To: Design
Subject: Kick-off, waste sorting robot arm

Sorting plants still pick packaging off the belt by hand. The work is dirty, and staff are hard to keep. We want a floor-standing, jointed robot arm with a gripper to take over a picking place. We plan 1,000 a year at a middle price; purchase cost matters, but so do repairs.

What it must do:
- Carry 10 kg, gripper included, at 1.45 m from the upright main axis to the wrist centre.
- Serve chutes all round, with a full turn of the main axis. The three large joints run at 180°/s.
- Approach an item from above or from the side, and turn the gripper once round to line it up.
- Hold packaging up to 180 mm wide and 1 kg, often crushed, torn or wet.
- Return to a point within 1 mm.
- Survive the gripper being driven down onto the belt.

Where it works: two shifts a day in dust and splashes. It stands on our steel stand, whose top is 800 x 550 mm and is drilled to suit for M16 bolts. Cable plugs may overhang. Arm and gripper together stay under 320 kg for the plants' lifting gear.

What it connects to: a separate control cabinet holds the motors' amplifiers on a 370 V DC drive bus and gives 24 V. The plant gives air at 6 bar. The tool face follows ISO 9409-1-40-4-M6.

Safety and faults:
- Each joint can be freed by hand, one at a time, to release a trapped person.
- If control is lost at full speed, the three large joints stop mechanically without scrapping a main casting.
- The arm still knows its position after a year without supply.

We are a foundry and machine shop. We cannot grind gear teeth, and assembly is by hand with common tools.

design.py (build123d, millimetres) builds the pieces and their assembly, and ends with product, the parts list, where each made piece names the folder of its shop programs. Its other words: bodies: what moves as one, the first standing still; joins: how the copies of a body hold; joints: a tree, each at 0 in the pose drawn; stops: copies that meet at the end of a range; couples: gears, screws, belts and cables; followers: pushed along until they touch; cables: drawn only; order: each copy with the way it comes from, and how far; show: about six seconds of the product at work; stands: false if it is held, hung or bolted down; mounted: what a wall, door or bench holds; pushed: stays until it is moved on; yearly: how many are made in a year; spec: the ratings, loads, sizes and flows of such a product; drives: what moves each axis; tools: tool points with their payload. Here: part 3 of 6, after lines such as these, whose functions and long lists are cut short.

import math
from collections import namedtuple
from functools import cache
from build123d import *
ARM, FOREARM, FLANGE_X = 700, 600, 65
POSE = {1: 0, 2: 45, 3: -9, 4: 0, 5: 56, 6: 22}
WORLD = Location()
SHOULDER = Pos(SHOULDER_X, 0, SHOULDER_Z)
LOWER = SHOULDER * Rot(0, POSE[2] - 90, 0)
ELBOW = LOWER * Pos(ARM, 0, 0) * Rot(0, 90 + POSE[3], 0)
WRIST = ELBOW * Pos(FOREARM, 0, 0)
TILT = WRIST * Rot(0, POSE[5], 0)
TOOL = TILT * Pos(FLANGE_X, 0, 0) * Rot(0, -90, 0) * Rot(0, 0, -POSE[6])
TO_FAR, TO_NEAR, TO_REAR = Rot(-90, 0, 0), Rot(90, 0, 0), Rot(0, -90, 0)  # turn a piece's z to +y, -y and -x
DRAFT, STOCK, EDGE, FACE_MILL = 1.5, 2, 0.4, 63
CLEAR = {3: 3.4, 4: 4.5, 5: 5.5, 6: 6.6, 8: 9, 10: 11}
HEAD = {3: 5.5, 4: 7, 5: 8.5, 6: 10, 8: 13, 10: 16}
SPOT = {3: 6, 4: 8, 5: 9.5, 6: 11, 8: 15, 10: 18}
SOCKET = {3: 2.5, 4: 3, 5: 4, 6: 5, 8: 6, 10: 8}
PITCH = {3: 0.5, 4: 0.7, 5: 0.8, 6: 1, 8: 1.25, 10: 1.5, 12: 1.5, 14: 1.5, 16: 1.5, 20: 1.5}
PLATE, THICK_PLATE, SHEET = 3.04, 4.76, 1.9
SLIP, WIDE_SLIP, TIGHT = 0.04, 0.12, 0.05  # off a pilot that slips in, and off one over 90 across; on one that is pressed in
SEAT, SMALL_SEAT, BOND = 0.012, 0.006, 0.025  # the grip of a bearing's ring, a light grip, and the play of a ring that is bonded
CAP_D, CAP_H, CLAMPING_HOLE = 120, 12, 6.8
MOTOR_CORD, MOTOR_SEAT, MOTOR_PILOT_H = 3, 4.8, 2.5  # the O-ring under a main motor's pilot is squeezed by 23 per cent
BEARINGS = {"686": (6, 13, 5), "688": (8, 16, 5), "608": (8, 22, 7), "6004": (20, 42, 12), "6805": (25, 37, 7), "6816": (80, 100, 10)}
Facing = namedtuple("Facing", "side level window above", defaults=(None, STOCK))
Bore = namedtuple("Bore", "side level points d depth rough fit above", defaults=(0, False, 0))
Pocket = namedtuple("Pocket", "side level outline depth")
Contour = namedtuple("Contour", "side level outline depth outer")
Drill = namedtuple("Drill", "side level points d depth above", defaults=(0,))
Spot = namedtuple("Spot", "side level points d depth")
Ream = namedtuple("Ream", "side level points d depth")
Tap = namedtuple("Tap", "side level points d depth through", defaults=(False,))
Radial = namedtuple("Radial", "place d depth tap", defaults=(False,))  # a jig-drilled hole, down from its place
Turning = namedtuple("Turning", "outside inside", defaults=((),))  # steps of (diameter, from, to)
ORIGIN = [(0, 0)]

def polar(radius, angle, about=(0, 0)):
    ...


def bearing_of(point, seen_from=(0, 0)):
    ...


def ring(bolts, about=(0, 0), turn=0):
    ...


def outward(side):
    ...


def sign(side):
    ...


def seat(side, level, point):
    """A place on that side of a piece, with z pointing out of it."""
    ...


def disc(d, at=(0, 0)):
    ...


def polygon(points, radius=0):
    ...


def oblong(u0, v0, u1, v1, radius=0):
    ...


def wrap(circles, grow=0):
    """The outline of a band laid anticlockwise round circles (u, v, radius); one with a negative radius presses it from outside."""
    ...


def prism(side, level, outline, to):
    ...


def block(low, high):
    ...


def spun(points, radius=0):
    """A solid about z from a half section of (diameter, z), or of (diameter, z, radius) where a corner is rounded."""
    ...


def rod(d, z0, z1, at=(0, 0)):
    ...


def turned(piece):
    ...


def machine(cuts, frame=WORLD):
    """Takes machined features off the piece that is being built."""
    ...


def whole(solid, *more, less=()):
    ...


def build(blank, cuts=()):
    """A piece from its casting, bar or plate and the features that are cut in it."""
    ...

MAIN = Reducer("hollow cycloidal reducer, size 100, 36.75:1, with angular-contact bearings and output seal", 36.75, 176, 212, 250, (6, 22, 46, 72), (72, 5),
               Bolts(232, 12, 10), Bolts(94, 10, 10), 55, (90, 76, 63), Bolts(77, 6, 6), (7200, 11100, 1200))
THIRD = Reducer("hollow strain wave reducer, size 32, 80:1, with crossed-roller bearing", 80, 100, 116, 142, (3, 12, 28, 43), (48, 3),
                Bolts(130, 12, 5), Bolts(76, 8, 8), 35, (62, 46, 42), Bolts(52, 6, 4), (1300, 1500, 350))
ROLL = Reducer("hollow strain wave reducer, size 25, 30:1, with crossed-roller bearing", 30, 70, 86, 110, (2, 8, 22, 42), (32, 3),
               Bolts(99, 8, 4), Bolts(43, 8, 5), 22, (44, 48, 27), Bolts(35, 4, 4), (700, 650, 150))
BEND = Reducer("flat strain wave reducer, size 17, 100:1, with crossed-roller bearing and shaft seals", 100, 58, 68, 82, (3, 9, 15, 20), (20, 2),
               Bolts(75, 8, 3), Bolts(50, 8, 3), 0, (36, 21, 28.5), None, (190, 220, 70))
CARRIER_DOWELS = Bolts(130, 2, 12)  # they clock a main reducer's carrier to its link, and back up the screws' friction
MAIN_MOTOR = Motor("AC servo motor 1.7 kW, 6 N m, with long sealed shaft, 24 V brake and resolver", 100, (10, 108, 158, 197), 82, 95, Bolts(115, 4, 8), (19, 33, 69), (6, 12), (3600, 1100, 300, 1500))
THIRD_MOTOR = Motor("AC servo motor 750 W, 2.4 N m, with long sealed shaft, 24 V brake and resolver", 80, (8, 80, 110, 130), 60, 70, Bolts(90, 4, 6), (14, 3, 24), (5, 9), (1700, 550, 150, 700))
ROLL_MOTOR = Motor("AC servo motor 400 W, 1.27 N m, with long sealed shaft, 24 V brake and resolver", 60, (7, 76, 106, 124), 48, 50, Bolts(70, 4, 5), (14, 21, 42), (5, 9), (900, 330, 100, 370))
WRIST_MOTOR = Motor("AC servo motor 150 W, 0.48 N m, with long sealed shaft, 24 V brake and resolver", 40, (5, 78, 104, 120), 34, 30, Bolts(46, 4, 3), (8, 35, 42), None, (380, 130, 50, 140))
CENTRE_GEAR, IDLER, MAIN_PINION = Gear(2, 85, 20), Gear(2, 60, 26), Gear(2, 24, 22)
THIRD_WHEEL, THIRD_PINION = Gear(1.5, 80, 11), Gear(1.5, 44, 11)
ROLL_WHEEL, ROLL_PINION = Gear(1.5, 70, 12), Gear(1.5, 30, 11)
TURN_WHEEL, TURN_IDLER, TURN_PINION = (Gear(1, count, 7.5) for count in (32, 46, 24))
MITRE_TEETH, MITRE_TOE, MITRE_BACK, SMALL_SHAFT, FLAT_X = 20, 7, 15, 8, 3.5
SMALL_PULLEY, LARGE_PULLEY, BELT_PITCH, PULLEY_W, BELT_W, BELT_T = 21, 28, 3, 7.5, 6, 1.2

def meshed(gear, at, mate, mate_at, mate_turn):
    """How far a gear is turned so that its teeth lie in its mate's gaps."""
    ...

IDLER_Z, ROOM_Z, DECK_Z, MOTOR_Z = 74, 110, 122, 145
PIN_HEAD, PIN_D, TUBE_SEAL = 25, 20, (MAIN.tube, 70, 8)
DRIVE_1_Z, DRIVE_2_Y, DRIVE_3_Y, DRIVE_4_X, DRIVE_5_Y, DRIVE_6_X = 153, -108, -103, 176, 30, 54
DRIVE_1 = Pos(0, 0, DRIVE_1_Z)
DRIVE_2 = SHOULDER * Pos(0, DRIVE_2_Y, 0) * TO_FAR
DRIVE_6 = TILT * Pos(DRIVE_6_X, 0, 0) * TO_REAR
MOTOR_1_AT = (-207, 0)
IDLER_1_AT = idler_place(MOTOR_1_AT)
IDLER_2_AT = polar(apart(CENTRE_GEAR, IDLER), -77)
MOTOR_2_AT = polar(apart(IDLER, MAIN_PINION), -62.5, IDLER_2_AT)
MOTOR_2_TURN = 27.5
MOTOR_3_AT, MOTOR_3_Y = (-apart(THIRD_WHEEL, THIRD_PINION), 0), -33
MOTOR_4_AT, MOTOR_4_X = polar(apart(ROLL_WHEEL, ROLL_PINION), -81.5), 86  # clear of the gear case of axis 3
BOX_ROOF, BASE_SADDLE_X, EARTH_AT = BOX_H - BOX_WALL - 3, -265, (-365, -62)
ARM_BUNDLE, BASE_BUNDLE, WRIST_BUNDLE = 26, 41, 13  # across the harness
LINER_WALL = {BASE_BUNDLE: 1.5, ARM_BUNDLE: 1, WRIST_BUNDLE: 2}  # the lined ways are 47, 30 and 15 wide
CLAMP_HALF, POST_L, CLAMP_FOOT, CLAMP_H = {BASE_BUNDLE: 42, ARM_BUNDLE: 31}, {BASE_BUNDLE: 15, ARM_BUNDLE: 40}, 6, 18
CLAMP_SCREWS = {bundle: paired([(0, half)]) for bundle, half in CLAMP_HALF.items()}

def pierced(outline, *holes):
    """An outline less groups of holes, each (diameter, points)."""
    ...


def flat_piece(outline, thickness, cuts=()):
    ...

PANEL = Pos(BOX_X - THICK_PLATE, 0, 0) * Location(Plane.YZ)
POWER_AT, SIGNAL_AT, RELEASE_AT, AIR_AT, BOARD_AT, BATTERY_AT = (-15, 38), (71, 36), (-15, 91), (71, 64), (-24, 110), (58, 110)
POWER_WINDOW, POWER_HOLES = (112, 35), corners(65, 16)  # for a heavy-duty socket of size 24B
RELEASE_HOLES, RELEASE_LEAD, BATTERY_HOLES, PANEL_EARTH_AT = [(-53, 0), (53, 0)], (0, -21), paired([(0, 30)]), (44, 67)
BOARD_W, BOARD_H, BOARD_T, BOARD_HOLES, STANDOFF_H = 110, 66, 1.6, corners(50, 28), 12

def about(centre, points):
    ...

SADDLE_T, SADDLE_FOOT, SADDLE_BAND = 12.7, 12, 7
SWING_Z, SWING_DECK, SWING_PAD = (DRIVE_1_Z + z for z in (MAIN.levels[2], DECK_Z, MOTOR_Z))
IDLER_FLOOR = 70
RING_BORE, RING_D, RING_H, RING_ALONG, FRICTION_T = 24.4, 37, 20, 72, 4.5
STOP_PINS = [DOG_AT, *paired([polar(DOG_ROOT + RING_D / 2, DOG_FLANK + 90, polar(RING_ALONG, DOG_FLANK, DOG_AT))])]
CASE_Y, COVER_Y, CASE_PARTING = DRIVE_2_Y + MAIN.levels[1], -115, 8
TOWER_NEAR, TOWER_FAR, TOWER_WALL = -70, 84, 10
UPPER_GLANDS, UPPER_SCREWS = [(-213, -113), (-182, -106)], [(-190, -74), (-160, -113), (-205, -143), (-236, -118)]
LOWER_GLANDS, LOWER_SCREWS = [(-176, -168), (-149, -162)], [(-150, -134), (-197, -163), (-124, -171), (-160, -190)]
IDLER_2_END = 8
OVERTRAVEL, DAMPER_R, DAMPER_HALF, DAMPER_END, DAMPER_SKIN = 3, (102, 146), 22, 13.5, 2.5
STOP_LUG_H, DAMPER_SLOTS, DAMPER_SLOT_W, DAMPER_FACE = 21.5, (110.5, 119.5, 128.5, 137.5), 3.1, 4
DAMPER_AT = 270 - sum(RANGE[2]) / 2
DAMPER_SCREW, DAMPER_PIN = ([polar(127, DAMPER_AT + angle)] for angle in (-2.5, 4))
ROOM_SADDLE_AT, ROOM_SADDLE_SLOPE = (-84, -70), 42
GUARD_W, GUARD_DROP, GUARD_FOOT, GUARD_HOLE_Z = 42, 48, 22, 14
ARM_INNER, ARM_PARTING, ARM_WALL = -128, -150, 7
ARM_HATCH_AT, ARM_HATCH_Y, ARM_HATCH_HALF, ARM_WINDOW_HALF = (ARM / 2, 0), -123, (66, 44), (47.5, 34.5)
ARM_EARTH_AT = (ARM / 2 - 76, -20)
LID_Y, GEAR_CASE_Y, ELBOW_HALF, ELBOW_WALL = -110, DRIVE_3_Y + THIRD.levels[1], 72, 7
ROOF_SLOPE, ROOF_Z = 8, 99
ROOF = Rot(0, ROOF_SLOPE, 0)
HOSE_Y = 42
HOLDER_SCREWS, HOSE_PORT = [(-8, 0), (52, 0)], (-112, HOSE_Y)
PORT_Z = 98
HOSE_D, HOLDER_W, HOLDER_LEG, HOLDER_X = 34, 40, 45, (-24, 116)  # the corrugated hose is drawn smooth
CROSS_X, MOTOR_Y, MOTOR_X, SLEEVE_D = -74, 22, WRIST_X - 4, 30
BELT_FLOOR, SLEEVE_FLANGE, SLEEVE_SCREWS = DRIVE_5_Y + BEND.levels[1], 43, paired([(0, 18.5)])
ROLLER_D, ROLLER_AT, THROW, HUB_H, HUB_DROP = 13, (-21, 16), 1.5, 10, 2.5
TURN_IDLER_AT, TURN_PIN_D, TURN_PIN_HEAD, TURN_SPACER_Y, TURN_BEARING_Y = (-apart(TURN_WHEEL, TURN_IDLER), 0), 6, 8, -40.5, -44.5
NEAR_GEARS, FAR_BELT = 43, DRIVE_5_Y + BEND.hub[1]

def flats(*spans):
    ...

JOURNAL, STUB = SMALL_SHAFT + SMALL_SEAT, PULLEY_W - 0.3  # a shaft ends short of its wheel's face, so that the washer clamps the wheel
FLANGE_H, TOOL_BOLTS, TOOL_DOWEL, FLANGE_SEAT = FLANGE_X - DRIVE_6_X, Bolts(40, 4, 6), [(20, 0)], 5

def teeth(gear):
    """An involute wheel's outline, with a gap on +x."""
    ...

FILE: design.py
def idler_pin(end):
    """It slips through its bearings, whose outer rings are pressed into the idler. Only its head is pressed in, flush, and leaves them end play."""
    shoulder = IDLER_Z + IDLER.width + 0.2
    return Turning([(PIN_D - SEAT, end, shoulder), (PIN_HEAD + TIGHT, shoulder, DECK_Z)])


def spacer(start):
    return Turning([(PIN_HEAD - 0.3, start, IDLER_Z)], [(PIN_D + 0.1, start, IDLER_Z)])


def tube_seat(reducer):
    """Collar and seat of a cable tube in a reducer's output, as (diameter, from, to)."""
    start = -reducer.spigot[1]
    return (reducer.tube + 4, start, start + 2), (reducer.tube + 1, start + 2, 13.5)


def cable_tube(reducer, wall, end):
    """Its seal's track passes the seat freely, and its collar stops the press."""
    (collar, start, shoulder), (d, _, step) = tube_seat(reducer)
    return Turning([(collar - 0.2, start, shoulder), (d + TIGHT, shoulder, step), (reducer.tube, step, end)], [(reducer.tube - 2 * wall, start, end)])


LONG_PIN_TIP = (PIN_D - WIDE_SLIP, IDLER_2_END, MAIN.levels[1] + 1)  # it has play in the shoulder's cover, which the dowels alone locate
SHORT_PIN, LONG_PIN = idler_pin(IDLER_FLOOR - 10), Turning([LONG_PIN_TIP, *idler_pin(LONG_PIN_TIP[2]).outside])
PIN_JIG = [Tap("+Z", DECK_Z, ORIGIN, 10, 13)]  # for a puller
SHORT_SPACER, LONG_SPACER = spacer(IDLER_FLOOR), spacer(MAIN.levels[1])
MAIN_TUBE, THIRD_TUBE, ROLL_TUBE = cable_tube(MAIN, 2.5, DECK_Z + 2), cable_tube(THIRD, 1.5, 73), cable_tube(ROLL, 1.5, 93)


def make_short_idler_pin():
    return build(turned(SHORT_PIN), PIN_JIG)


def make_long_idler_pin():
    return build(turned(LONG_PIN), PIN_JIG)


def make_short_spacer():
    return build(turned(SHORT_SPACER))


def make_long_spacer():
    return build(turned(LONG_SPACER))


def make_main_cable_tube():
    return build(turned(MAIN_TUBE))


def make_elbow_cable_tube():
    return build(turned(THIRD_TUBE))


def make_roll_cable_tube():
    return build(turned(ROLL_TUBE))


# ================================================================ gripper
# Each bellows plate has its outer face on z = 0 and takes an end of the bellows from below.
PLATE_H, PLATE_FLATS, PILOT_H, BELLOWS_H, BELLOWS_SPIGOT = 22, 142, 2, 98, (80, 12)
CHAIN_PITCH, CHAIN_LINKS, CHAIN_R, LUG_W, CHAIN_PIN = 15.875, 7, 86, 12.8, 5
PIN_Z, RADIAL_Z = (CHAIN_PITCH * CHAIN_LINKS - BELLOWS_H) / 2 - PLATE_H, 7 - PLATE_H
TOP_PLATE = TOOL * Pos(0, 0, PILOT_H)
LID_Z = PILOT_H - 2 * PLATE_H - BELLOWS_H
LOWER_PLATE = TOOL * Pos(0, 0, LID_Z) * Rot(180, 0, 0)


def plate_outline():
    flat, lug, corner = PLATE_FLATS / 2, LUG_W / 2, PLATE_FLATS / 2 * math.tan(math.pi / 8)
    quarter = [(flat, -corner), (flat, -lug), (CHAIN_R + 9, -lug), (CHAIN_R + 9, lug), (flat, lug), (flat, corner)]
    face = polygon([polar(math.hypot(*p), bearing_of(p) + 90 * k) for k in range(4) for p in quarter])
    return face.fillet_2d(8.5, [v for v in face.vertices() if abs(math.hypot(v.X, v.Y) - math.hypot(flat, lug)) < 0.1])


def radial_places(radius, z, count=4):
    return [Rot(0, 0, (k + 0.5) * 360 / count) * seat("+X", radius, (0, z)) for k in range(count)]


PLATE_BLOCK = (-CHAIN_R - 11, -CHAIN_R - 11, -PLATE_H - 1), (CHAIN_R + 11, CHAIN_R + 11, 1)
PLATE_CUTS = [
    Facing("+Z", 0, None, 1),
    Contour("+Z", 0, plate_outline(), PLATE_H + 1.3, 3 * (CHAIN_R + 7)),
    Facing("-Z", -PLATE_H, None, 1),
    Bore("+Z", 0, ORIGIN, 50, PILOT_H, fit=True),
    Drill("+Z", -PILOT_H, ring(TOOL_BOLTS), CLEAR[6], PLATE_H - PILOT_H - BELLOWS_SPIGOT[1] + 1),
    Ream("+Z", -PILOT_H, TOOL_DOWEL, 6, 5),
    Bore("-Z", -PLATE_H, ORIGIN, *BELLOWS_SPIGOT, fit=True),
]
PLATE_JIG = [Radial(place, CLEAR[5], PLATE_FLATS / 2 - BELLOWS_SPIGOT[0] / 2 + 1) for place in radial_places(PLATE_FLATS / 2, RADIAL_Z)]
PLATE_JIG += [Radial(Rot(0, 0, 90 * k) * seat("+Y", LUG_W / 2, (CHAIN_R, PIN_Z)), CHAIN_PIN + 0.1, LUG_W) for k in range(4)]


def make_bellows_plate():
    return build(block(*PLATE_BLOCK), PLATE_CUTS + PLATE_JIG)


# The spun lid and the shroud hang from z = 0, the underside of the lower plate.
SHROUD_D, SHROUD_H, SHROUD_WALL, SHROUD_FOOT_D, SHROUD_BAND, SHROUD_SCREW_Z = 200, 85, 3, 124, 22, -13
LID_D, LID_H, LID_R, LID_HOLE = SHROUD_D - 2 * SHROUD_WALL - 1, 26, 4, 50.2
BODY_W, BODY_D, BODY_H = 103, 56, 130
PAD_ANGLE, PAD_R, PAD_W, PAD_Z, TUBE_HOLE = -125, 108, 50, -16, (-79, 24)
PAD = Rot(0, 0, PAD_ANGLE) * seat("+X", PAD_R, (0, PAD_Z)) * Rot(1, 0, 0)
SHROUD_SCREWS = [Rot(0, 0, PAD_ANGLE) * place for place in radial_places(SHROUD_D / 2 + SHROUD_SCREW_Z * 0.01, SHROUD_SCREW_Z, 10)]
LID_JIG = [Radial(place * Pos(0, 0, -SHROUD_WALL - 0.3), 3, PLATE + 1, tap=True) for place in SHROUD_SCREWS]
# The way for the fitting's lines is a slot that is open to the rim, so that the shroud goes on and off with them plugged in
SLOT_W, SLOT_TOP, TUBE_WAY = 20, -7.5, Radial(Pos(*TUBE_HOLE), 7, PLATE)
HOSE_WAY = Pocket("-Z", -LID_H, oblong(LID_D / 2 - 10, -SLOT_W / 2, LID_D / 2 + 14, SLOT_W / 2, 4.5).moved(Rot(0, 0, PAD_ANGLE)), LID_H + SLOT_TOP)
LID_JIG += [TUBE_WAY]
SHROUD_JIG = [Radial(place, CLEAR[3], SHROUD_WALL + 1) for place in SHROUD_SCREWS]
SHROUD_JIG += [Radial(PAD, 20.5, SHROUD_WALL + 0.5)]


def make_shroud_lid():
    with BuildPart() as lid:
        Cylinder(LID_D / 2, LID_H, align=(Align.CENTER, Align.CENTER, Align.MAX))
        fillet(lid.edges().sort_by(Axis.Z)[-1], LID_R + PLATE)
        offset(amount=-PLATE, openings=lid.faces().sort_by(Axis.Z)[0])
        Hole(LID_HOLE / 2)
        machine(LID_JIG + [HOSE_WAY])
    return lid.part


def bowl(wall, top=0):
    """The shroud's outside, or with a wall the room in it."""
    r, foot, floor = SHROUD_D / 2 - wall, SHROUD_FOOT_D / 2 - wall * 0.5, wall - SHROUD_H
    band = (r - SHROUD_BAND * 0.01, -SHROUD_BAND)
    edges = [Edge.make_line((0, top), (r + top * 0.01, top)), Edge.make_line((r + top * 0.01, top), band), Edge.make_tangent_arc(band, (-0.01, -1), (foot, floor)),
             Edge.make_line((foot, floor), (0, floor)), Edge.make_line((0, floor), (0, top))]
    shell = Solid.revolve(Plane.XZ * Face(Wire(edges)), 360, Axis.Z)
    face = PAD_R - wall
    side = polygon([(60, top), (face - (PAD_Z - top) * 0.0175, top), (face - 0.3, -33 + wall / 2), (60, -80 + wall * 2)])
    half = PAD_W / 2 - wall
    ends = prism("+X", 50, polygon([(-half - 0.4, 5), (half + 0.4, 5), (half - 1.2, -85), (1.2 - half, -85)]), 120)
    return whole(shell, (prism("+Y", -40, side, 40) & ends).solid().moved(Rot(0, 0, PAD_ANGLE)))


def shroud_window():
    """It passes the gripper's body; its notches pass the jaw shafts."""
    notches = [oblong(x - 8.5, -SQUARE_END - 1, x + 8.5, SQUARE_END + 1, 2) for x in (-PIVOT_X, PIVOT_X)]
    return prism("+Z", -SHROUD_H, (oblong(-BODY_W / 2 - 1, -BODY_D / 2 - 1, BODY_W / 2 + 1, BODY_D / 2 + 1, 2) + notches).face(), SHROUD_WALL + 1 - SHROUD_H)


def make_shroud():
    return build(whole(bowl(0), less=[bowl(SHROUD_WALL, 1), shroud_window()]), SHROUD_JIG)


# The fingers and tines of the two jaws are staggered and pass each other, so that the bars close to 11 apart.
# Rubber pads on the bars and caps on the fingers grip smooth packaging
PIVOT_X, PIVOT_Z, JAW_OPEN, JAW_RANGE, SQUARE = 33, -246, 35, (-5, 60), 10
LEVER_Y, LEVER_T, LEVER_SCREWS = BODY_D / 2 + 1, 6.35, [(57, 0), (71, 0)]
BAR_W, BAR_H, RAIL_X, RAIL_W, RAIL_HALF = 28.575, 31.75, 66, 20, 50  # the bar is 1 1/8 x 1 1/4 inch stock
BAR_X, BAR_Z = (78 - BAR_W, 78), (13 - BAR_H, 13)
FINGER_D, FINGER_Y, FINGER_Z, FINGER_START, FINGER_KNEE, FINGER_L, FINGER_BEND, FINGER_R = 7.938, (-10, 23), -12, 38, 90, 58, 55, 14
TINE_D, TINE_Y, TINE_KNEE, TINE_L, TINE_R = 5, (-35, 44), 87, 64, 8
RAIL_SCREWS, RAIL_SEAT_Z, RAIL_LIP = [(RAIL_X, 1), (RAIL_X, 12)], -11.5, 1.8
FINGER_PIN_X, FINGER_PIN = 64, (3.5, 16)  # a cross pin keeps each finger from turning
FINGER_PINS = [(FINGER_PIN_X, y) for y in FINGER_Y]
JAWS = [TOOL * Rot(0, 0, turn) * Pos(PIVOT_X, 0, PIVOT_Z) * Rot(0, JAW_OPEN, 0) for turn in (0, 180)]
BAR_CUTS = [Spot("-Z", BAR_Z[0], RAIL_SCREWS, SPOT[4], RAIL_SEAT_Z - BAR_Z[0]), Drill("-Z", RAIL_SEAT_Z, RAIL_SCREWS, CLEAR[4], BAR_Z[1] - RAIL_SEAT_Z)]
BAR_JIG = [Ream("+X", BAR_X[1], [(y, FINGER_Z) for y in FINGER_Y], 8, BAR_W), Drill("-Z", BAR_Z[0], FINGER_PINS, FINGER_PIN[0], BAR_H)]
BAR_JIG += [Tap(side, LEVER_Y * sign(side), LEVER_SCREWS, 5, 11) for side in ("+Y", "-Y")]
FINGER_JIG = [Drill("+Z", FINGER_D / 2, [(FINGER_PIN_X, 0)], FINGER_PIN[0], FINGER_D)]
RAIL_JIG = [Radial(seat("+X", RAIL_X + RAIL_W / 2, (y, BAR_Z[1] + RAIL_W / 2)), TINE_D + 0.1, RAIL_W) for y in TINE_Y]


def lever_outline(square=SQUARE):
    arm = oblong(0, -9, BAR_X[1], 9, 3) + disc(33)
    return pierced(arm - oblong(-square / 2, -square / 2, square / 2, square / 2), (CLEAR[5], LEVER_SCREWS))


def make_jaw_lever():
    return flat_piece(lever_outline(), LEVER_T)


def make_jaw_bar():
    return build(prism("+Y", -LEVER_Y, oblong(BAR_X[0], BAR_Z[0], BAR_X[1], BAR_Z[1]), LEVER_Y), BAR_CUTS + BAR_JIG)


def rail_section():
    """A 20 x 20 slotted aluminium profile."""
    quarter = [(10, -10), (10, -2.5), (8.2, -2.5), (8.2, -5.5), (6.8, -5.5), (4, -2.7), (4, 2.7), (6.8, 5.5), (8.2, 5.5), (8.2, 2.5), (10, 2.5)]
    return [polar(math.hypot(*p), bearing_of(p) + 90 * k) for k in range(4) for p in quarter]


def make_jaw_rail():
    return build(prism("+Y", -RAIL_HALF, polygon(about((RAIL_X, BAR_Z[1] + RAIL_W / 2), rail_section())), RAIL_HALF), RAIL_JIG)


def bent_rod(d, start, knee, length, radius):
    with BuildPart() as piece:
        with BuildLine(Plane.XZ):
            FilletPolyline((start, 0), (knee, 0), polar(length, -FINGER_BEND, (knee, 0)), radius=radius)
        with BuildSketch(Plane.YZ.offset(start)):
            Circle(d / 2)
        sweep()
    return piece.part


WASHER_T = 1.2
TINE_START, TINE_THREAD = RAIL_X - RAIL_W / 2 - 6, 13


def make_finger():
    return build(bent_rod(FINGER_D, FINGER_START, FINGER_KNEE, FINGER_L, FINGER_R), FINGER_JIG)


def make_tine():
    return bent_rod(TINE_D, TINE_START, TINE_KNEE, TINE_L, TINE_R)


# ================================================================ bought parts
def hexagon(flats_across, z0, z1):
    return prism("+Z", z0, polygon([polar(flats_across / math.sqrt(3), 60 * k) for k in range(6)]), z1)


def thread(d, start, end, male=False):
    return {"male": male, "d": d, "pitch": PITCH[d], "from": list(start), "to": list(end)}


def threads(bolts, z0, z1):
    return [thread(bolts.size, (*p, z0), (*p, z1)) for p in ring(bolts)]


@cache
def make_screw(standard, size, length):
    shank = [(0, -length), (size * 0.8, -length), (size, size * 0.1 - length), (size, 0)]
    if standard == "ISO4026":
        return build(whole(spun([*shank, (0, 0)]), less=[hexagon(size / 2, -2, 1)]))
    if standard == "ISO7380":
        top, head = size * 0.55, [(size * 1.9, 0), (size * 1.9, size * 0.08), (size * 1.65, size * 0.25), (size * 0.8, size * 0.55)]
    else:
        top, head = size, [(HEAD[size], 0), (HEAD[size], size * 0.9), (HEAD[size] - size * 0.2, size)]
    return build(whole(spun([*shank, *head, (0, top)]), less=[hexagon(SOCKET[size] * (0.75 if top < size else 1), top * 0.45, top + 1)]))


def make_nut(size, flats_across, height):
    return build(whole(hexagon(flats_across, 0, height), less=[rod(size, -1, height + 1)]))


def make_lock_nut():
    return build(whole(hexagon(7, 0, 3.2), spun([(0, 3.2), (6.6, 3.2), (5.6, 5), (0, 5)]), less=[rod(4, -1, 6)]))


def make_slot_nut(size):
    section = polygon([(-5, 0), (5, 0), (5, 1.3), (2.9, 3.8), (-2.9, 3.8), (-5, 1.3)])
    return build(prism("+Y", -5, section, 5), [Tap("-Z", 0, ORIGIN, size, 3.8)])


def make_finger_sleeve():
    """A rubber cap, stretched over a fingertip at z = 0."""
    return build(spun([(0, 0), (FINGER_D - 0.3, 0), (FINGER_D - 0.3, -45), (FINGER_D + 3, -45), (FINGER_D + 3, 1.5, 1.5), (0, 1.5)]))


def make_jaw_pad():
    return build(prism("+Z", 0, oblong(-12.5, -25, 12.5, 25, 2), 2))


def make_o_ring(bore, cord):
    return build(Solid.make_torus((bore + cord) / 2, cord / 2))


def make_bung():
    return build(spun([(0, 1), (9, 1), (9, 0), (CLAMPING_HOLE, 0), (CLAMPING_HOLE, -1), (CLAMPING_HOLE + 0.8, -2), (CLAMPING_HOLE + 0.8, -6), (CLAMPING_HOLE - 1, -9), (0, -9)]))


def make_damper_bush():
    return build(spun([(6.2, -DAMPER_SKIN), (9, -DAMPER_SKIN), (9, 0), (14, 0), (14, 1), (6.2, 1)]))


LUG_T, LUG_H = 0.8, 12


def make_earth_lug(d):
    return build(whole(prism("+Z", 0, wrap([(0, 0, d), (2 * d, 0, 2.5)]), LUG_T), rod(4.5, 0, LUG_H, (2 * d, 0)), less=[rod(d + 0.3, -1, 1)]))


def make_ring(bore, outside, height):
    return build(spun([(bore, 0), (outside, 0), (outside, height), (bore, height)]))


def make_dowel(d, length):
    return build(spun([(0, 0), (0.8 * d, 0), (d, 0.1 * d), (d, length - 0.1 * d), (0.8 * d, length), (0, length)]))


def make_diamond_dowel(d, length):
    """The joint lies on z = 0, and the shank is pressed in just below it. The head bears on two lands, and is relieved along x."""
    head, land, waist, neck, end = d - SLIP / 2, d / 16, 0.4 * d, -0.5, length / 2
    with BuildPart() as dowel:
        add(spun([(0, -end), (0.8 * d, -end), (d + SEAT, 0.1 * d - end), (d + SEAT, neck), (head, neck), (head, end - 0.1 * d), (0.8 * d, end), (0, end)]))
        add(prism("+Z", neck, disc(2 * d) - polygon([(-land, d / 2), (land, d / 2), (waist, 0), (land, -d / 2), (-land, -d / 2), (-waist, 0)]), length), mode=Mode.SUBTRACT)
    return dowel.part


WEAR_WALL, NOSE_TRACK_L = 0.28, 9.5


def make_wear_sleeve(seat_d, length):
    """The hard, ground track of a lip seal on a casting"""
    return make_ring(seat_d - TIGHT, seat_d + 2 * WEAR_WALL, length)


def make_tube_liner(tube, bundle):
    """A bush with a rounded mouth in the end of a cable tube, which lies at z = 0."""
    seat_d, bore, rim = tube.inside[0][0] + TIGHT, tube.inside[0][0] - 2 * LINER_WALL[bundle], tube.outside[-1][0] - 1
    length = (tube.inside[0][2] - tube.inside[0][1]) / 2 - 0.5  # two of them line the whole tube
    return build(spun([(bore + 1, -length), (seat_d - 0.6, -length), (seat_d, 1 - length), (seat_d, 0), (rim, 0), (rim, 2), (bore, 2, 1.8), (bore, 2 - length)]))


def make_cable_clamp(bundle):
    half, middle = CLAMP_HALF[bundle], (0, 0, bundle / 2 + 6)
    body = prism("+Z", CLAMP_FOOT, wrap([(0, -half, 5), middle, (0, half, 5), middle]), CLAMP_H)
    return build(whole(body, *(rod(9, 0, CLAMP_FOOT, p) for p in CLAMP_SCREWS[bundle])), [Drill("+Z", CLAMP_H, CLAMP_SCREWS[bundle], CLEAR[4], CLAMP_H), Drill("+Z", CLAMP_H, ORIGIN, bundle, CLAMP_H)])


def make_clamp_post(bundle):
    return build(whole(hexagon(7, 0, POST_L[bundle]), rod(4, -6, 0)), [Tap("+Z", POST_L[bundle], ORIGIN, 4, 10)])


SOCKET_D, SOCKET_L, PLUG_D, PLUG_L = 12, 7, 14.5, 20  # the M12 x 1 sockets of a wrist motor, and their plugs


def make_motor_plug():
    return build(spun([(SOCKET_D, 0), (PLUG_D, 0), (PLUG_D, 10), (11, 12), (7, PLUG_L), (0, PLUG_L), (0, SOCKET_L + 0.5), (SOCKET_D, SOCKET_L + 0.5)]))


def make_bearing(name):
    bore, outside, width = BEARINGS[name]
    race = bore + 0.32 * (outside - bore)
    return make_ring(bore, race, width), make_ring(race + 0.4, outside, width)


def make_seal(bore, outside, height):
    return build(spun([(outside, 0), (outside, height), (bore + 1, height), (bore, height - 2), (bore, 1), (bore + 3, 1), (bore + 3, height - 2), (outside - 3, height - 2), (outside - 3, 0)]))


def make_end_cap():
    return build(spun([(CAP_D - 5, -CAP_H), (CAP_D - 1, -CAP_H), (CAP_D + 0.3, 1 - CAP_H), (CAP_D + 0.3, -1.5), (CAP_D - 3, 0), (0, 0), (0, -2.5), (CAP_D - 5, -2.5)]))


def make_plug(d, length, flats_across):
    return build(whole(rod(d, -length, 0), rod(flats_across * 1.16, 0, 1.5), hexagon(flats_across, 1.5, 6)))


def make_flush_plug(d, length):
    return build(whole(rod(d, -length, 0), rod(d + 5, 0, 4.5), less=[hexagon(d / 2, -2.5, 5)]))


def make_gland(d):
    top = 16 + d * 0.55
    return build(whole(rod(d, -8, 5.5), hexagon(d + 3, 0, 3.5), hexagon(d + 3, 5.5, top - 6), spun([(0, top - 6), (d + 3, top - 6), (d - 1, top), (0, top)]), less=[rod(d / 2, -9, 30)]))


def make_reducer(unit):
    """Case, output and input of a reducer."""
    pilot_z, z0, z1, end = unit.levels
    pilot, collar, hub_d, hub_z = unit.pilot - (WIDE_SLIP if unit.pilot > 90 else SLIP), unit.output + 3, *unit.hub[:2]
    if unit.tube:
        sleeve, start, hub_start = unit.hub[2] + 6, 14, hub_z - 2.25 * unit.hub_bolts.size
        shaft = [(sleeve, start), (sleeve, start + 4), (sleeve + 4, start + 4), (sleeve + 4, start + 8), (sleeve, start + 8), (sleeve, hub_start), (hub_d, hub_start), (hub_d, hub_z)]
        tip = [(unit.hub[2] - SLIP, hub_z), (unit.hub[2] - SLIP, hub_z + 4), (unit.tube + 2, hub_z + 4), (unit.tube + 2, start)]
    else:
        start = 9
        shaft = [(hub_d, start), (hub_d, start + 2), (hub_d + 3, start + 2), (hub_d + 3, start + 4), (hub_d, start + 4), (hub_d, end - 0.5)]
        tip = [(12, end - 0.5), (12, hub_z), (SMALL_SHAFT, hub_z), (SMALL_SHAFT, unit.hub[2]), (0, unit.hub[2]), (0, start)]
    with BuildPart() as case:
        add(spun([(unit.output + 0.1, pilot_z), (pilot, pilot_z), (pilot, z0), (unit.flange, z0), (unit.flange, z1), (pilot, z1), (pilot, end), (unit.output + 0.1, end)]))
        add(rod(collar + 0.1, z0 - 0.05, z0 + 4.05), mode=Mode.SUBTRACT)
        machine([Drill("+Z", z1, ring(unit.case_bolts), CLEAR[unit.case_bolts.size], z1 - z0)])
    with BuildPart() as drive:
        add(spun(shaft + tip))
        if unit.tube:
            machine([Tap("+Z", hub_z, ring(unit.hub_bolts), unit.hub_bolts.size, 2 * unit.hub_bolts.size)])
        else:
            machine(flats((hub_z, unit.hub[2])))
    with BuildPart() as output:
        add([rod(unit.output, 0, end - 1), rod(collar, z0, z0 + 4), rod(unit.spigot[0] - SLIP, -unit.spigot[1], 0)])
        add(spun([(0, start - 0.05), *((d + 0.1, z + (0.05 if k in (3, 4) else -0.05)) for k, (d, z) in enumerate(shaft[:-1])), (hub_d + 0.1, end + 9), (0, end + 9)]), mode=Mode.SUBTRACT)
        if unit.tube:
            add([rod(d, z0 - 1, z1 + lap) for (d, z0, z1), lap in zip(tube_seat(unit), (0, 1))], mode=Mode.SUBTRACT)
        if unit is MAIN:
            machine([Ream("-Z", 0, ring(CARRIER_DOWELS), CARRIER_DOWELS.size, CARRIER_DOWELS.size + 1)])
        size = unit.out_bolts.size
        machine([Tap("-Z", 0, ring(unit.out_bolts), size, 2 * size + 1)])
    return case.part, output.part, drive.part


def outlets(motor):
    """Where the power lead and the resolver lead leave a motor."""
    _, stator, brake, end = motor.levels
    size = motor.square / 5
    if motor.key:
        return [seat("-Y", -1.3 * size, (x + size * 0.4, z)) for x, z in ((motor.square / 2, stator + size * 0.7), (motor.cap / 2 + size * 0.4, end - size * 0.6))]
    return [Pos(motor.square / 2 + 5, 0, brake), Pos(0, 0, end)]


def make_motor(motor):
    """Stator case, brake, resolver and rotor of a servo motor."""
    flange, stator, brake, end = motor.levels
    half, size, (shaft, shoulder, tip) = motor.square / 2, motor.square / 5, motor.shaft
    inset = motor.bolts.circle / 2 / math.sqrt(2) - HEAD[motor.bolts.size] / 2 - 1.5
    notch = oblong(inset, inset, half + 20, half + 20, HEAD[motor.bolts.size] / 2)
    section = oblong(-half, -half, half, half).cut(*(notch.moved(Rot(0, 0, 90 * k)) for k in range(4))).face() if motor.key else disc(motor.square - 0.4)
    journal, drum, plate, sensor = shaft + 4, motor.square * 0.5, motor.square * 0.6, motor.cap * 0.45
    rotor = [(journal, -shoulder), (journal, flange + 6), (drum, flange + 6), (drum, stator - 10), (journal, stator - 10), (journal, stator + 4), (plate, stator + 4), (plate, stator + 8),
             (journal, stator + 8), (journal, brake + 2), (sensor, brake + 2), (sensor, end - 6)]
    room = spun([(0, -9), (journal + 0.1, -9), *((d + 0.1, z + (0.05 if k in (2, 3, 6, 7, 10) else -0.05)) for k, (d, z) in enumerate(rotor[1:])), (0, end - 5.95)])
    power, signal = outlets(motor)
    with BuildPart() as case:
        add([prism("+Z", 0, oblong(-half, -half, half, half, size / 2), flange), prism("+Z", flange, section, stator), rod(motor.pilot - SLIP, -MOTOR_PILOT_H, 0)])
        add(room, mode=Mode.SUBTRACT)
        if motor.key:
            panel = prism("+X", half - 0.8, oblong(4 - inset, flange + 6, inset - 4, stator + 5, 3), half)
            add([panel.moved(Rot(0, 0, 90 * k)) for k in range(4)], mode=Mode.SUBTRACT)
        machine([Drill("+Z", flange, ring(motor.bolts), CLEAR[motor.bolts.size], flange)])
    with BuildPart() as holder:
        add(prism("+Z", stator, section, brake))
        if motor.key:
            panel = prism("+X", half - 0.8, oblong(4 - inset, stator - 5, inset - 4, brake - 0.9 * size, 3), half)
            add([panel.moved(Rot(0, 0, 90 * k)) for k in range(4)], mode=Mode.SUBTRACT)
            add([prism("+Z", stator + 0.2 * size, oblong(half - 1, -0.7 * size, half + 0.85 * size, 0.7 * size, 1), stator + 1.2 * size), rod(size * 0.7, -size, 0).moved(power)])
        else:
            add([prism("+Z", brake - 14, oblong(half - 3, -7, half + 12, 7, 3), brake), rod(SOCKET_D, 0, SOCKET_L).moved(power)])
        add(room, mode=Mode.SUBTRACT)
    with BuildPart() as resolver:
        add(spun([(0, brake), (motor.cap, brake), (motor.cap - 1, end - 2), (motor.cap - 5, end), (0, end)]))
        if motor.key:
            add([prism("+Z", end - 1.05 * size, oblong(motor.cap / 2 - 3, -0.6 * size, motor.cap / 2 + 1.25 * size, 0.6 * size, 1), end - 0.15 * size), rod(size * 0.7, -size, 0).moved(signal)])
        else:
            add(rod(SOCKET_D, 0, SOCKET_L).moved(signal))
        add(room, mode=Mode.SUBTRACT)
    with BuildPart() as spindle:
        add(spun([(0, -tip), (shaft - SLIP / 2, -tip), (shaft - SLIP / 2, -shoulder), *rotor, (0, end - 6)]))
        if motor.key:
            add(prism("+Z", 1 - tip, oblong(0, 0.02 - motor.key[0] / 2, motor.key[1] - 0.2, motor.key[0] / 2 - 0.02), -shoulder - 0.5))
        else:
            machine(flats((-tip, -shoulder)))
    return case.part, holder.part, resolver.part, spindle.part


def flatted_bore(z0, z1):
    return prism("+Z", z0, (disc(JOURNAL + SLIP) - oblong(FLAT_X + SLIP / 2, -6, 6, 6)).face(), z1)


def make_mitre_gear():
    """Module 1, with its pitch cone's apex at the origin and a tooth on +x."""
    cone = MITRE_TEETH / math.sqrt(2)
    flank = [(0.9, -1.6), (0.88, -0.6), (0.72, 0), (0.5, 0.55), (0.26, 1)]

    def section(part):
        points = [Vector(cone + up, way * half, cone - up) * part for way, side in ((1, flank), (-1, flank[::-1])) for half, up in side]
        return Wire.make_polygon([(p.X / math.sqrt(2), p.Y, p.Z / math.sqrt(2)) for p in points])

    tooth = Solid.make_loft([section(0.72), section(1)], ruled=True)
    with BuildPart() as gear:
        add(spun([(0, MITRE_TOE), (11.6, MITRE_TOE), (13, 7.76), (18.3, 10.9), (16, 12), (16, MITRE_BACK), (0, MITRE_BACK)]))
        add([tooth.moved(Rot(0, 0, 360 * k / MITRE_TEETH)) for k in range(MITRE_TEETH)])
        add(flatted_bore(0, 20), mode=Mode.SUBTRACT)
    return gear.part


def pulley_d(count):
    return count * BELT_PITCH / math.pi - 0.76


PULLEY_BOSS = 0.5


def make_pulley(count):
    """A small pulley has its flange inside and a large one outside, so that the large one draws out of its belt."""
    d = pulley_d(count)
    with BuildPart() as pulley:
        add(rod(d, 0, PULLEY_W))
        add([rod(1.7, 0, PULLEY_W, polar(d / 2 - 0.3, 360 * k / count)) for k in range(count)], mode=Mode.SUBTRACT)
        add([rod(d + 3, PULLEY_W - 0.6, PULLEY_W), rod(10.4, -PULLEY_BOSS, 0)] if count == LARGE_PULLEY else rod(d + 3, 0, 0.6))
        add([flatted_bore(0, PULLEY_W), rod(JOURNAL + SLIP, -1, 0)], mode=Mode.SUBTRACT)
    return pulley.part


def make_turn_gear(gear, turn=0):
    """The idler is bored for its bearing; the others have a D bore, and the wheel a boss that bears on its shaft's bearing."""
    with BuildPart() as wheel:
        extrude(teeth(gear).moved(Rot(0, 0, turn)), gear.width, dir=(0, 0, 1))
        if gear is TURN_WHEEL:
            add(rod(10.4, -PULLEY_BOSS, 0))
        add(rod(BEARINGS["686"][1] - SEAT, 0, gear.width) if gear is TURN_IDLER else [flatted_bore(0, gear.width), rod(JOURNAL + SLIP, -1, 0)], mode=Mode.SUBTRACT)
    return wheel.part


def make_belt():
    """Its back; the teeth, which lie in the pulleys' grooves, are left off"""
    wheels = [(0, 0, pulley_d(LARGE_PULLEY) / 2), (*ROLLER_AT, -ROLLER_D / 2 - BELT_T), (CROSS_X, 0, pulley_d(SMALL_PULLEY) / 2)]
    return build(prism("+Z", (PULLEY_W - BELT_W) / 2, (wrap(wheels, BELT_T) - wrap(wheels)).face(), (PULLEY_W + BELT_W) / 2))


def make_tensioner():
    """The hub, about its screw, and the roller, about its own axis. The hub is set by the hexagon on top, round the screw's head."""
    journal = spun([(0, 2.5), (10, 2.5), (10, 2.95), (8, 2.95), (8, 9.55), (10, 9.55), (10, HUB_H), (0, HUB_H)]).moved(Pos(-THROW, 0))
    hub = whole(rod(8, 0, 2.5), journal, hexagon(8, HUB_H - 0.4, HUB_H + 2.5), less=[rod(3.2, -1, HUB_H), rod(6.2, HUB_H, HUB_H + 3)])
    return build(hub), build(spun([(8.06, 3), (ROLLER_D, 3), (ROLLER_D, 9.5), (8.06, 9.5)]))


def make_buffer(length):
    stud = spun([(0, 0), (6, 0), (6, -1), (6.8, -1), (6, -4), (6.8, -4), (5.6, -7), (0, -7)])
    return build(whole(prism("+Z", 0, oblong(-9.5, -7, 9.5, 7, 2), length), stud))


# The power socket's modules: place, rows and columns of pins, their diameter. Motors 1 and 2 have one each, motors 3 to 6 share two, the brakes one.
MODULES = [(-37, 3, 1, 4), (-22, 3, 1, 4), (-7, 3, 2, 2.5), (7, 3, 2, 2.5), (22, 6, 2, 1.6)]

def make_power_socket():
    w, h = (size / 2 for size in POWER_WINDOW)
    with BuildPart() as socket:
        add([prism("+Z", -4, oblong(-w - 14, -h - 4, w + 14, h + 4, 3), 0), prism("+Z", -24, oblong(-w, -h, w, h, 3), 22)])
        add(prism("+Z", -24, oblong(3 - w, 3 - h, w - 3, h - 3, 2), -10), mode=Mode.SUBTRACT)
        add([rod(d, -20, -10, (x + 6 * (i - (columns - 1) / 2), 24 / rows * (j - (rows - 1) / 2))) for x, rows, columns, d in MODULES for i in range(columns) for j in range(rows)])
        machine([Drill("+Z", 0, POWER_HOLES, CLEAR[4], 4)])
    return socket.part


def make_brake_release():
    """A button for each axis, each sunk in a well that only a fingertip enters."""
    buttons = [(x, y) for x in (-28, 0, 28) for y in (-13, 13)]
    with BuildPart() as station:
        add([prism("+Z", -4, oblong(-60, -28, 60, 28, 4), 0), prism("+Z", -26, oblong(-46, -28, 46, 28, 4), -4), rod(12, 0, 10, RELEASE_LEAD)])
        add([rod(20, -26, -16, p) for p in buttons], mode=Mode.SUBTRACT)
        add([rod(14, -20, -16, p) for p in buttons])
        machine([Drill("+Z", 0, RELEASE_HOLES, CLEAR[4], 4)])
    return station.part


def make_panel_part(d, head, out):
    """A round socket or air coupling that screws into the connector plate from outside."""
    return build(whole(rod(d, -14, 0), hexagon(head, 0, 4), rod(d - 1, 4, out), less=[rod(d - 5, out - 3, out + 1)]))


def make_battery():
    pack = whole(prism("+Z", 0, oblong(-22, -25, 22, 25, 4), 17), prism("+Z", 0, oblong(-6, -35, 6, 35, 3), 3))
    return build(pack, [Drill("+Z", 3, BATTERY_HOLES, CLEAR[3], 3)])


FITTING_R, FITTING_BEND, FITTING_L = 32, 102, 22
FITTING_MOUTH = Pos(FITTING_R, 0, 4) * Rot(0, FITTING_BEND, 0) * Pos(-FITTING_R, 0, 0)


# The hose has a plug for air and the valve's lead at each end
UNION = (16, 8)


def make_hose_plug():
    """A cone from a 20 mm neck to a sleeve that takes the hose."""
    d, length = UNION
    return build(spun([(d, 0), (20, 0), (HOSE_D + 4, 7), (HOSE_D + 4, FITTING_L), (HOSE_D + 0.4, FITTING_L), (HOSE_D + 0.4, 10), (0, 10), (0, length + 0.6), (d, length + 0.6)]))


def make_roof_fitting():
    with BuildPart() as fitting:
        add([rod(20, -8, 0), hexagon(24, 0, 4)])
        revolve(disc(20).moved(Pos(0, 0, 4)), Axis((FITTING_R, 0, 4), (0, 1, 0)), FITTING_BEND)
        add(rod(UNION[0], 0, UNION[1]).moved(FITTING_MOUTH))
    return fitting.part


def make_grommet(hole):
    bore, lip = hole - 2.6, hole + 2
    return build(spun([(bore, 1), (lip, 1), (lip, 0), (hole, 0), (hole, -PLATE), (lip, -PLATE), (lip, -PLATE - 1), (bore, -PLATE - 1)]))


def make_slot_grommet():
    """An open grommet, which is glued over the three edges of the slot in the lid's skirt."""
    def band(inner, outer, grow):
        shell = prism("+Z", -LID_H, (disc(2 * outer) - disc(2 * inner)).face(), 0)
        return shell & block((0, -SLOT_W / 2 - grow, -LID_H), (LID_D, SLOT_W / 2 + grow, SLOT_TOP + min(grow, outer - LID_D / 2)))

    r = LID_D / 2
    return build(whole(band(r - PLATE - 1, r + 1, 0).solid(), band(r, r + 1, 2).solid(), band(r - PLATE - 1, r - PLATE, 2).solid(),
                       less=[block((0, 1.2 - SLOT_W / 2, -LID_H - 1), (LID_D, SLOT_W / 2 - 1.2, SLOT_TOP - 1.2))]))


def make_shroud_fitting():
    return build(whole(rod(20, -9, 0), hexagon(24, 0, 4), rod(UNION[0], 4, 4 + UNION[1])))


END_PLATE_H, BELLOWS_NECK = 15, 60


def make_bellows_end():
    d, depth = BELLOWS_SPIGOT
    ends = turned(Turning([(96, -END_PLATE_H, -9), (88, -9, -6), (96, -6, 0), (d - SLIP, 0, depth - 0.2)]))
    ends = whole(ends, rod(BELLOWS_NECK, -END_PLATE_H - 4, -END_PLATE_H))
    return build(whole(ends, less=[rod(56, 2, depth)]), [Radial(place, 5, 12.5) for place in radial_places(d / 2, RADIAL_Z + PLATE_H)])


def make_bellows():
    half = BELLOWS_H / 2 - END_PLATE_H
    return build(whole(spun([(0, -half), (131, -half), (131, half), (0, half)], 14), less=[spun([(0, 4 - half), (123, 4 - half), (123, half - 4), (0, half - 4)], 10), rod(BELLOWS_NECK, -half, half)]))


def make_chain():
    """Roller chain 10B with an outer link at each end, hanging from z = 0."""
    link = whole(*(prism("+Y", 0, disc(13.5, (0, z)), 1.6) for z in (0, -CHAIN_PITCH)), prism("+Y", 0, oblong(-4.5, -CHAIN_PITCH, 4.5, 0), 1.6))
    with BuildPart() as chain:
        for k in range(CHAIN_LINKS):
            inside = 4.9 if k % 2 else 6.5
            add([link.moved(Pos(0, y, -k * CHAIN_PITCH)) for y in (inside, -inside - 1.6)])
            if k:
                add([prism("+Y", -half, disc(d, (0, -k * CHAIN_PITCH)), half) for d, half in ((10, 5), (CHAIN_PIN, 9))])
        machine([Drill("+Y", 9, [(0, 0), (0, -CHAIN_LINKS * CHAIN_PITCH)], CHAIN_PIN + 0.1, 18)])
    return chain.part


BODY_TOP, VALVE_Z, REGULATOR_Z = LID_Z - PLATE, LID_Z - 34, LID_Z - 60
SPIGOT_TOP = BODY_TOP + 4.5  # the spigot ends short of the floor of the plate's recess, so that the screws clamp the lid
VALVE_SCREWS = [(x, z) for z in (VALVE_Z, REGULATOR_Z) for x in (-18, 18)]
PISTON_D, JAW_PINION = 40, 30
RACK = math.radians(JAW_PINION / 2)  # mm of stroke for each degree of a jaw
STROKE = [angle * RACK for angle in JAW_RANGE]


def piston(play, low=0, high=0):
    """The gripper's piston and its double rack, or with play and stroke the room that they run in."""
    half, top = PIVOT_X - JAW_PINION / 2 - 0.2 + play, PIVOT_Z + 60
    return whole(rod(PISTON_D + 2 * play, top - 14 + low, top + high), prism("+Z", PIVOT_Z - 12 + low, oblong(-half, -9 - play, half, 9 + play), top - 10))


def make_gripper_body():
    with BuildPart() as body:
        add(prism("+Z", BODY_TOP - BODY_H, oblong(-BODY_W / 2, -BODY_D / 2, BODY_W / 2, BODY_D / 2, 3), BODY_TOP))
        add([rod(50 - SLIP, BODY_TOP, SPIGOT_TOP), rod(9, BODY_TOP - BODY_H - 3, BODY_TOP - BODY_H)])
        for x in (-PIVOT_X, PIVOT_X):
            add([prism("+Y", -half, disc(d, (x, PIVOT_Z)), half) for d, half in ((15.06, 40), (JAW_PINION + 0.5, 10.05))], mode=Mode.SUBTRACT)
        add(piston(0.03, *STROKE), mode=Mode.SUBTRACT)
        machine([Tap("+Z", SPIGOT_TOP, ring(TOOL_BOLTS), 6, 12), Tap("+Y", BODY_D / 2, VALVE_SCREWS, 3, 7)])
    return body.part


def make_gripper_piston():
    return build(piston(0))


SQUARE_END = LEVER_Y + LEVER_T


def make_jaw_shaft():
    half = SQUARE / 2 - 0.03
    shaft = whole(prism("+Y", -LEVER_Y, disc(15), LEVER_Y), prism("+Y", -10, disc(JAW_PINION), 10), prism("+Y", 0.2 - SQUARE_END, oblong(-half, -half, half, half, 1), SQUARE_END - 0.2))
    return build(shaft, [Tap(side, SQUARE_END * sign(side), ORIGIN, 5, 13) for side in ("+Y", "-Y")])


def make_valve():
    block = whole(prism("+Y", BODY_D / 2, oblong(-24, VALVE_Z - 11, 24, VALVE_Z + 11, 2), BODY_D / 2 + 15), prism("+Y", BODY_D / 2 + 1, oblong(-52, VALVE_Z - 9, -23, VALVE_Z + 9, 2), BODY_D / 2 + 14))
    return build(block, [Drill("+Y", BODY_D / 2 + 15, VALVE_SCREWS[:2], CLEAR[3], 15)])


def make_regulator():
    block = prism("+Y", BODY_D / 2, oblong(-24, REGULATOR_Z - 8, 24, REGULATOR_Z + 8, 2), BODY_D / 2 + 15)
    return build(block, [Drill("+Y", BODY_D / 2 + 15, VALVE_SCREWS[2:], CLEAR[3], 15)])


# ================================================================ where things stand
def flipped(point):
    return point[0], -point[1]


def main_train(drive, idler_at, motor_at, motor_turn):
    """Places of the idler, the motor and its rotor in drive 1 or 2."""
    idler_turn = meshed(IDLER, idler_at, CENTRE_GEAR, (0, 0), 0)
    motor = drive * Pos(*motor_at, MOTOR_Z)
    return drive * Pos(*idler_at) * Rot(0, 0, idler_turn), motor * Rot(0, 0, motor_turn), motor * Rot(0, 0, meshed(MAIN_PINION, motor_at, IDLER, idler_at, idler_turn))


IDLER_1, MOTOR_1, ROTOR_1 = main_train(DRIVE_1, IDLER_1_AT, MOTOR_1_AT, 0)
IDLER_2, MOTOR_2, ROTOR_2 = main_train(DRIVE_2, flipped(IDLER_2_AT), flipped(MOTOR_2_AT), -90 - MOTOR_2_TURN)
MOTOR_3 = ELBOW * Pos(MOTOR_3_AT[0], MOTOR_3_Y, 0) * TO_FAR
ROTOR_3 = MOTOR_3 * Rot(0, 0, meshed(THIRD_PINION, MOTOR_3_AT, THIRD_WHEEL, (0, 0), 0))
MOTOR_4 = ELBOW * Pos(MOTOR_4_X, *MOTOR_4_AT) * TO_REAR * Rot(0, 0, 90)
ROTOR_4 = MOTOR_4 * Rot(0, 0, meshed(ROLL_PINION, MOTOR_4_AT[::-1], ROLL_WHEEL, (0, 0), 0) - 90)
HALF_TOOTH = Rot(0, 0, 180 / MITRE_TEETH)
MOTOR_5, MOTOR_6 = (WRIST * Pos(MOTOR_X, y, 0) * TO_REAR * Rot(0, 0, turn) for y, turn in ((MOTOR_Y, 0), (-MOTOR_Y, 180)))
MOTOR_PLUGS = [motor * outlet for motor in (MOTOR_5, MOTOR_6) for outlet in outlets(WRIST_MOTOR)]
ROTOR_5, ROTOR_6, INPUT_6 = MOTOR_5 * HALF_TOOTH, MOTOR_6 * HALF_TOOTH, DRIVE_6 * HALF_TOOTH
CROSS_5, CROSS_6 = (WRIST * Pos(CROSS_X, 0, 0) * turn for turn in (TO_FAR, TO_NEAR))
TILT_AXLE = TILT * TO_NEAR
OVER = Rot(180, 0, 0)
OUTPUT_2, OUTPUT_3 = LOWER * Pos(0, DRIVE_2_Y, 0) * TO_FAR, LOWER * Pos(ARM, DRIVE_3_Y, 0) * TO_FAR
OUTPUT_5 = TILT * Pos(0, DRIVE_5_Y, 0) * TO_FAR * Rot(0, 0, 180 / BEND.out_bolts.count)
OUTPUT_6 = TOOL * Pos(0, 0, FLANGE_H)
CASE_6 = DRIVE_6 * Rot(0, 0, 90)
TUBE = ELBOW * Location(Plane.YZ)
MITRES = [ROTOR_5 * Pos(0, 0, MOTOR_X - CROSS_X), CROSS_5 * Pos(0, 0, MOTOR_Y) * OVER, ROTOR_6 * Pos(0, 0, MOTOR_X - CROSS_X), CROSS_6 * Pos(0, 0, MOTOR_Y) * OVER, TILT_AXLE, INPUT_6 * Pos(0, 0, DRIVE_6_X) * OVER]
PINIONS = [(ROTOR_1, MAIN_MOTOR), (ROTOR_2, MAIN_MOTOR), (ROTOR_3, THIRD_MOTOR), (ROTOR_4, ROLL_MOTOR)]
PINION_1, PINION_2, PINION_3, PINION_4 = (rotor * Pos(0, 0, -motor.shaft[2]) for rotor, motor in PINIONS)
GLAND_PLATES = SHOULDER * Pos(0, TOWER_NEAR, 0) * TO_NEAR
GLANDS = [GLAND_PLATES * Pos(*p, THICK_PLATE) for p in UPPER_GLANDS + LOWER_GLANDS]
GUARD = SHOULDER * Pos(UPPER_SCREWS[0][0], TOWER_NEAR - THICK_PLATE - GUARD_W / 2, UPPER_SCREWS[0][1] + GUARD_HOLE_Z) * OVER
STOP = ELBOW * Pos(0, LID_Y, 0) * TO_NEAR
HOLDER = ELBOW * ROOF * Pos(0, HOSE_Y, ROOF_Z)
ROOF_FITTING = ELBOW * Pos(*HOSE_PORT, PORT_Z)
SHROUD = TOOL * Pos(0, 0, LID_Z)
BELLOWS_ENDS = [plate * Pos(0, 0, -PLATE_H) for plate in (TOP_PLATE, LOWER_PLATE)]
CHAINS = [TOP_PLATE * Rot(0, 0, 90 * k) * Pos(CHAIN_R, 0, PIN_Z) for k in range(4)]
CHAIN_SCREWS, CHAIN_NUTS = ([chain * seat(side, 8.1 * sign(side), (0, z)) for chain in CHAINS for z in (0, -CHAIN_LINKS * CHAIN_PITCH)] for side in ("+Y", "-Y"))
RAIL_Z = BAR_Z[1] + RAIL_W / 2
SIGNAL_SOCKET, AIR_COUPLING = (PANEL * Pos(*p) * OVER for p in (SIGNAL_AT, AIR_AT))
DOG, *STOP_RINGS = (Pos(*p, SWING_Z - RING_H) for p in STOP_PINS)
RELEASE_OUTLET = PANEL * Pos(*RELEASE_AT) * Pos(*RELEASE_LEAD, 10)
ARM_HATCH = LOWER * Pos(0, ARM_HATCH_Y + PLATE, 0) * TO_NEAR
CLAMP_SEATS = {ARM_BUNDLE: ELBOW * seat("+Y", MOTOR_3_Y + STOCK, (0, 0)), BASE_BUNDLE: Pos(0, 0, SWING_DECK) * Rot(0, 0, 90)}
ELBOW_CLAMP, SWING_CLAMP = (place * Pos(0, 0, POST_L[bundle]) for bundle, place in CLAMP_SEATS.items())
HOSE_PLUGS = [ROOF_FITTING * FITTING_MOUTH, SHROUD * PAD * Pos(0, 0, 4)]
BOARD = PANEL * Pos(*BOARD_AT, STANDOFF_H)
DAMPER = SHOULDER * Pos(0, COVER_Y, 0) * TO_NEAR * Rot(0, 0, DAMPER_AT)
DAMPER_BUSH = SHOULDER * seat("-Y", COVER_Y - STOP_LUG_H - DAMPER_SKIN, DAMPER_SCREW[0])
BASE_LUG, PANEL_LUG = seat("-Z", BOX_ROOF, EARTH_AT), PANEL * Pos(*PANEL_EARTH_AT, THICK_PLATE) * Rot(0, 0, 180)
ARM_EARTH = LOWER * seat("-Y", ARM_INNER - ARM_WALL, ARM_EARTH_AT) * Rot(0, 0, 180)
SHAFT_WHEELS = [CROSS_5 * Pos(0, 0, FAR_BELT), TILT_AXLE * Pos(0, 0, NEAR_GEARS)]
BELT = SHAFT_WHEELS[0] * Rot(0, 0, 180)
ROLLER = BELT * Pos(*ROLLER_AT, -HUB_DROP)
HUB, HUB_POST = ROLLER * Rot(0, 0, 180) * Pos(THROW, 0), FAR_BELT - HUB_DROP - BELT_FLOOR
TURN_IDLER_TURN = meshed(TURN_IDLER, TURN_IDLER_AT, TURN_PINION, (CROSS_X, 0), 0)
TURN_WHEEL_TURN = meshed(TURN_WHEEL, (0, 0), TURN_IDLER, TURN_IDLER_AT, TURN_IDLER_TURN) + POSE[5]  # from the wheel's flat to a gap of its teeth
TURN_AXLE = WRIST * TO_NEAR * Pos(*TURN_IDLER_AT) * Rot(0, 0, TURN_IDLER_TURN)


def saddle(frame, at, run, inward):
    """A saddle's place on a wall: the harness runs along its z."""
    return frame * Location(Plane(Vector(at) - Vector(run) * SADDLE_T / 2, x_dir=Vector(inward).cross(Vector(run)), z_dir=run))


BASE_SADDLE = saddle(WORLD, (BASE_SADDLE_X, 0, BOX_ROOF), (1, 0, 0), (0, 0, -1))
ROOM_SADDLE = saddle(SHOULDER * Pos(ROOM_SADDLE_AT[0], TOWER_FAR, ROOM_SADDLE_AT[1]) * Rot(0, -ROOM_SADDLE_SLOPE, 0), (0, 0, 0), (1, 0, 0), (0, -1, 0))
ARM_SADDLE = saddle(LOWER, (ARM_HATCH_AT[0], ARM_HATCH_Y, 0), (1, 0, 0), (0, -1, 0))


def seats(frame, side, level, points):
    return [frame * seat(side, level, p) for p in points]


def dowel_seats(frame, side, level, points):
    """The places of two dowels, with x along the line between them."""
    ends = [seat(side, level, p).position for p in points]
    return [frame * Location(Plane(end, x_dir=ends[1] - ends[0], z_dir=outward(side))) for end in ends]


def motor_seats(place, motor):
    return seats(place, "+Z", motor.levels[0], ring(motor.bolts))
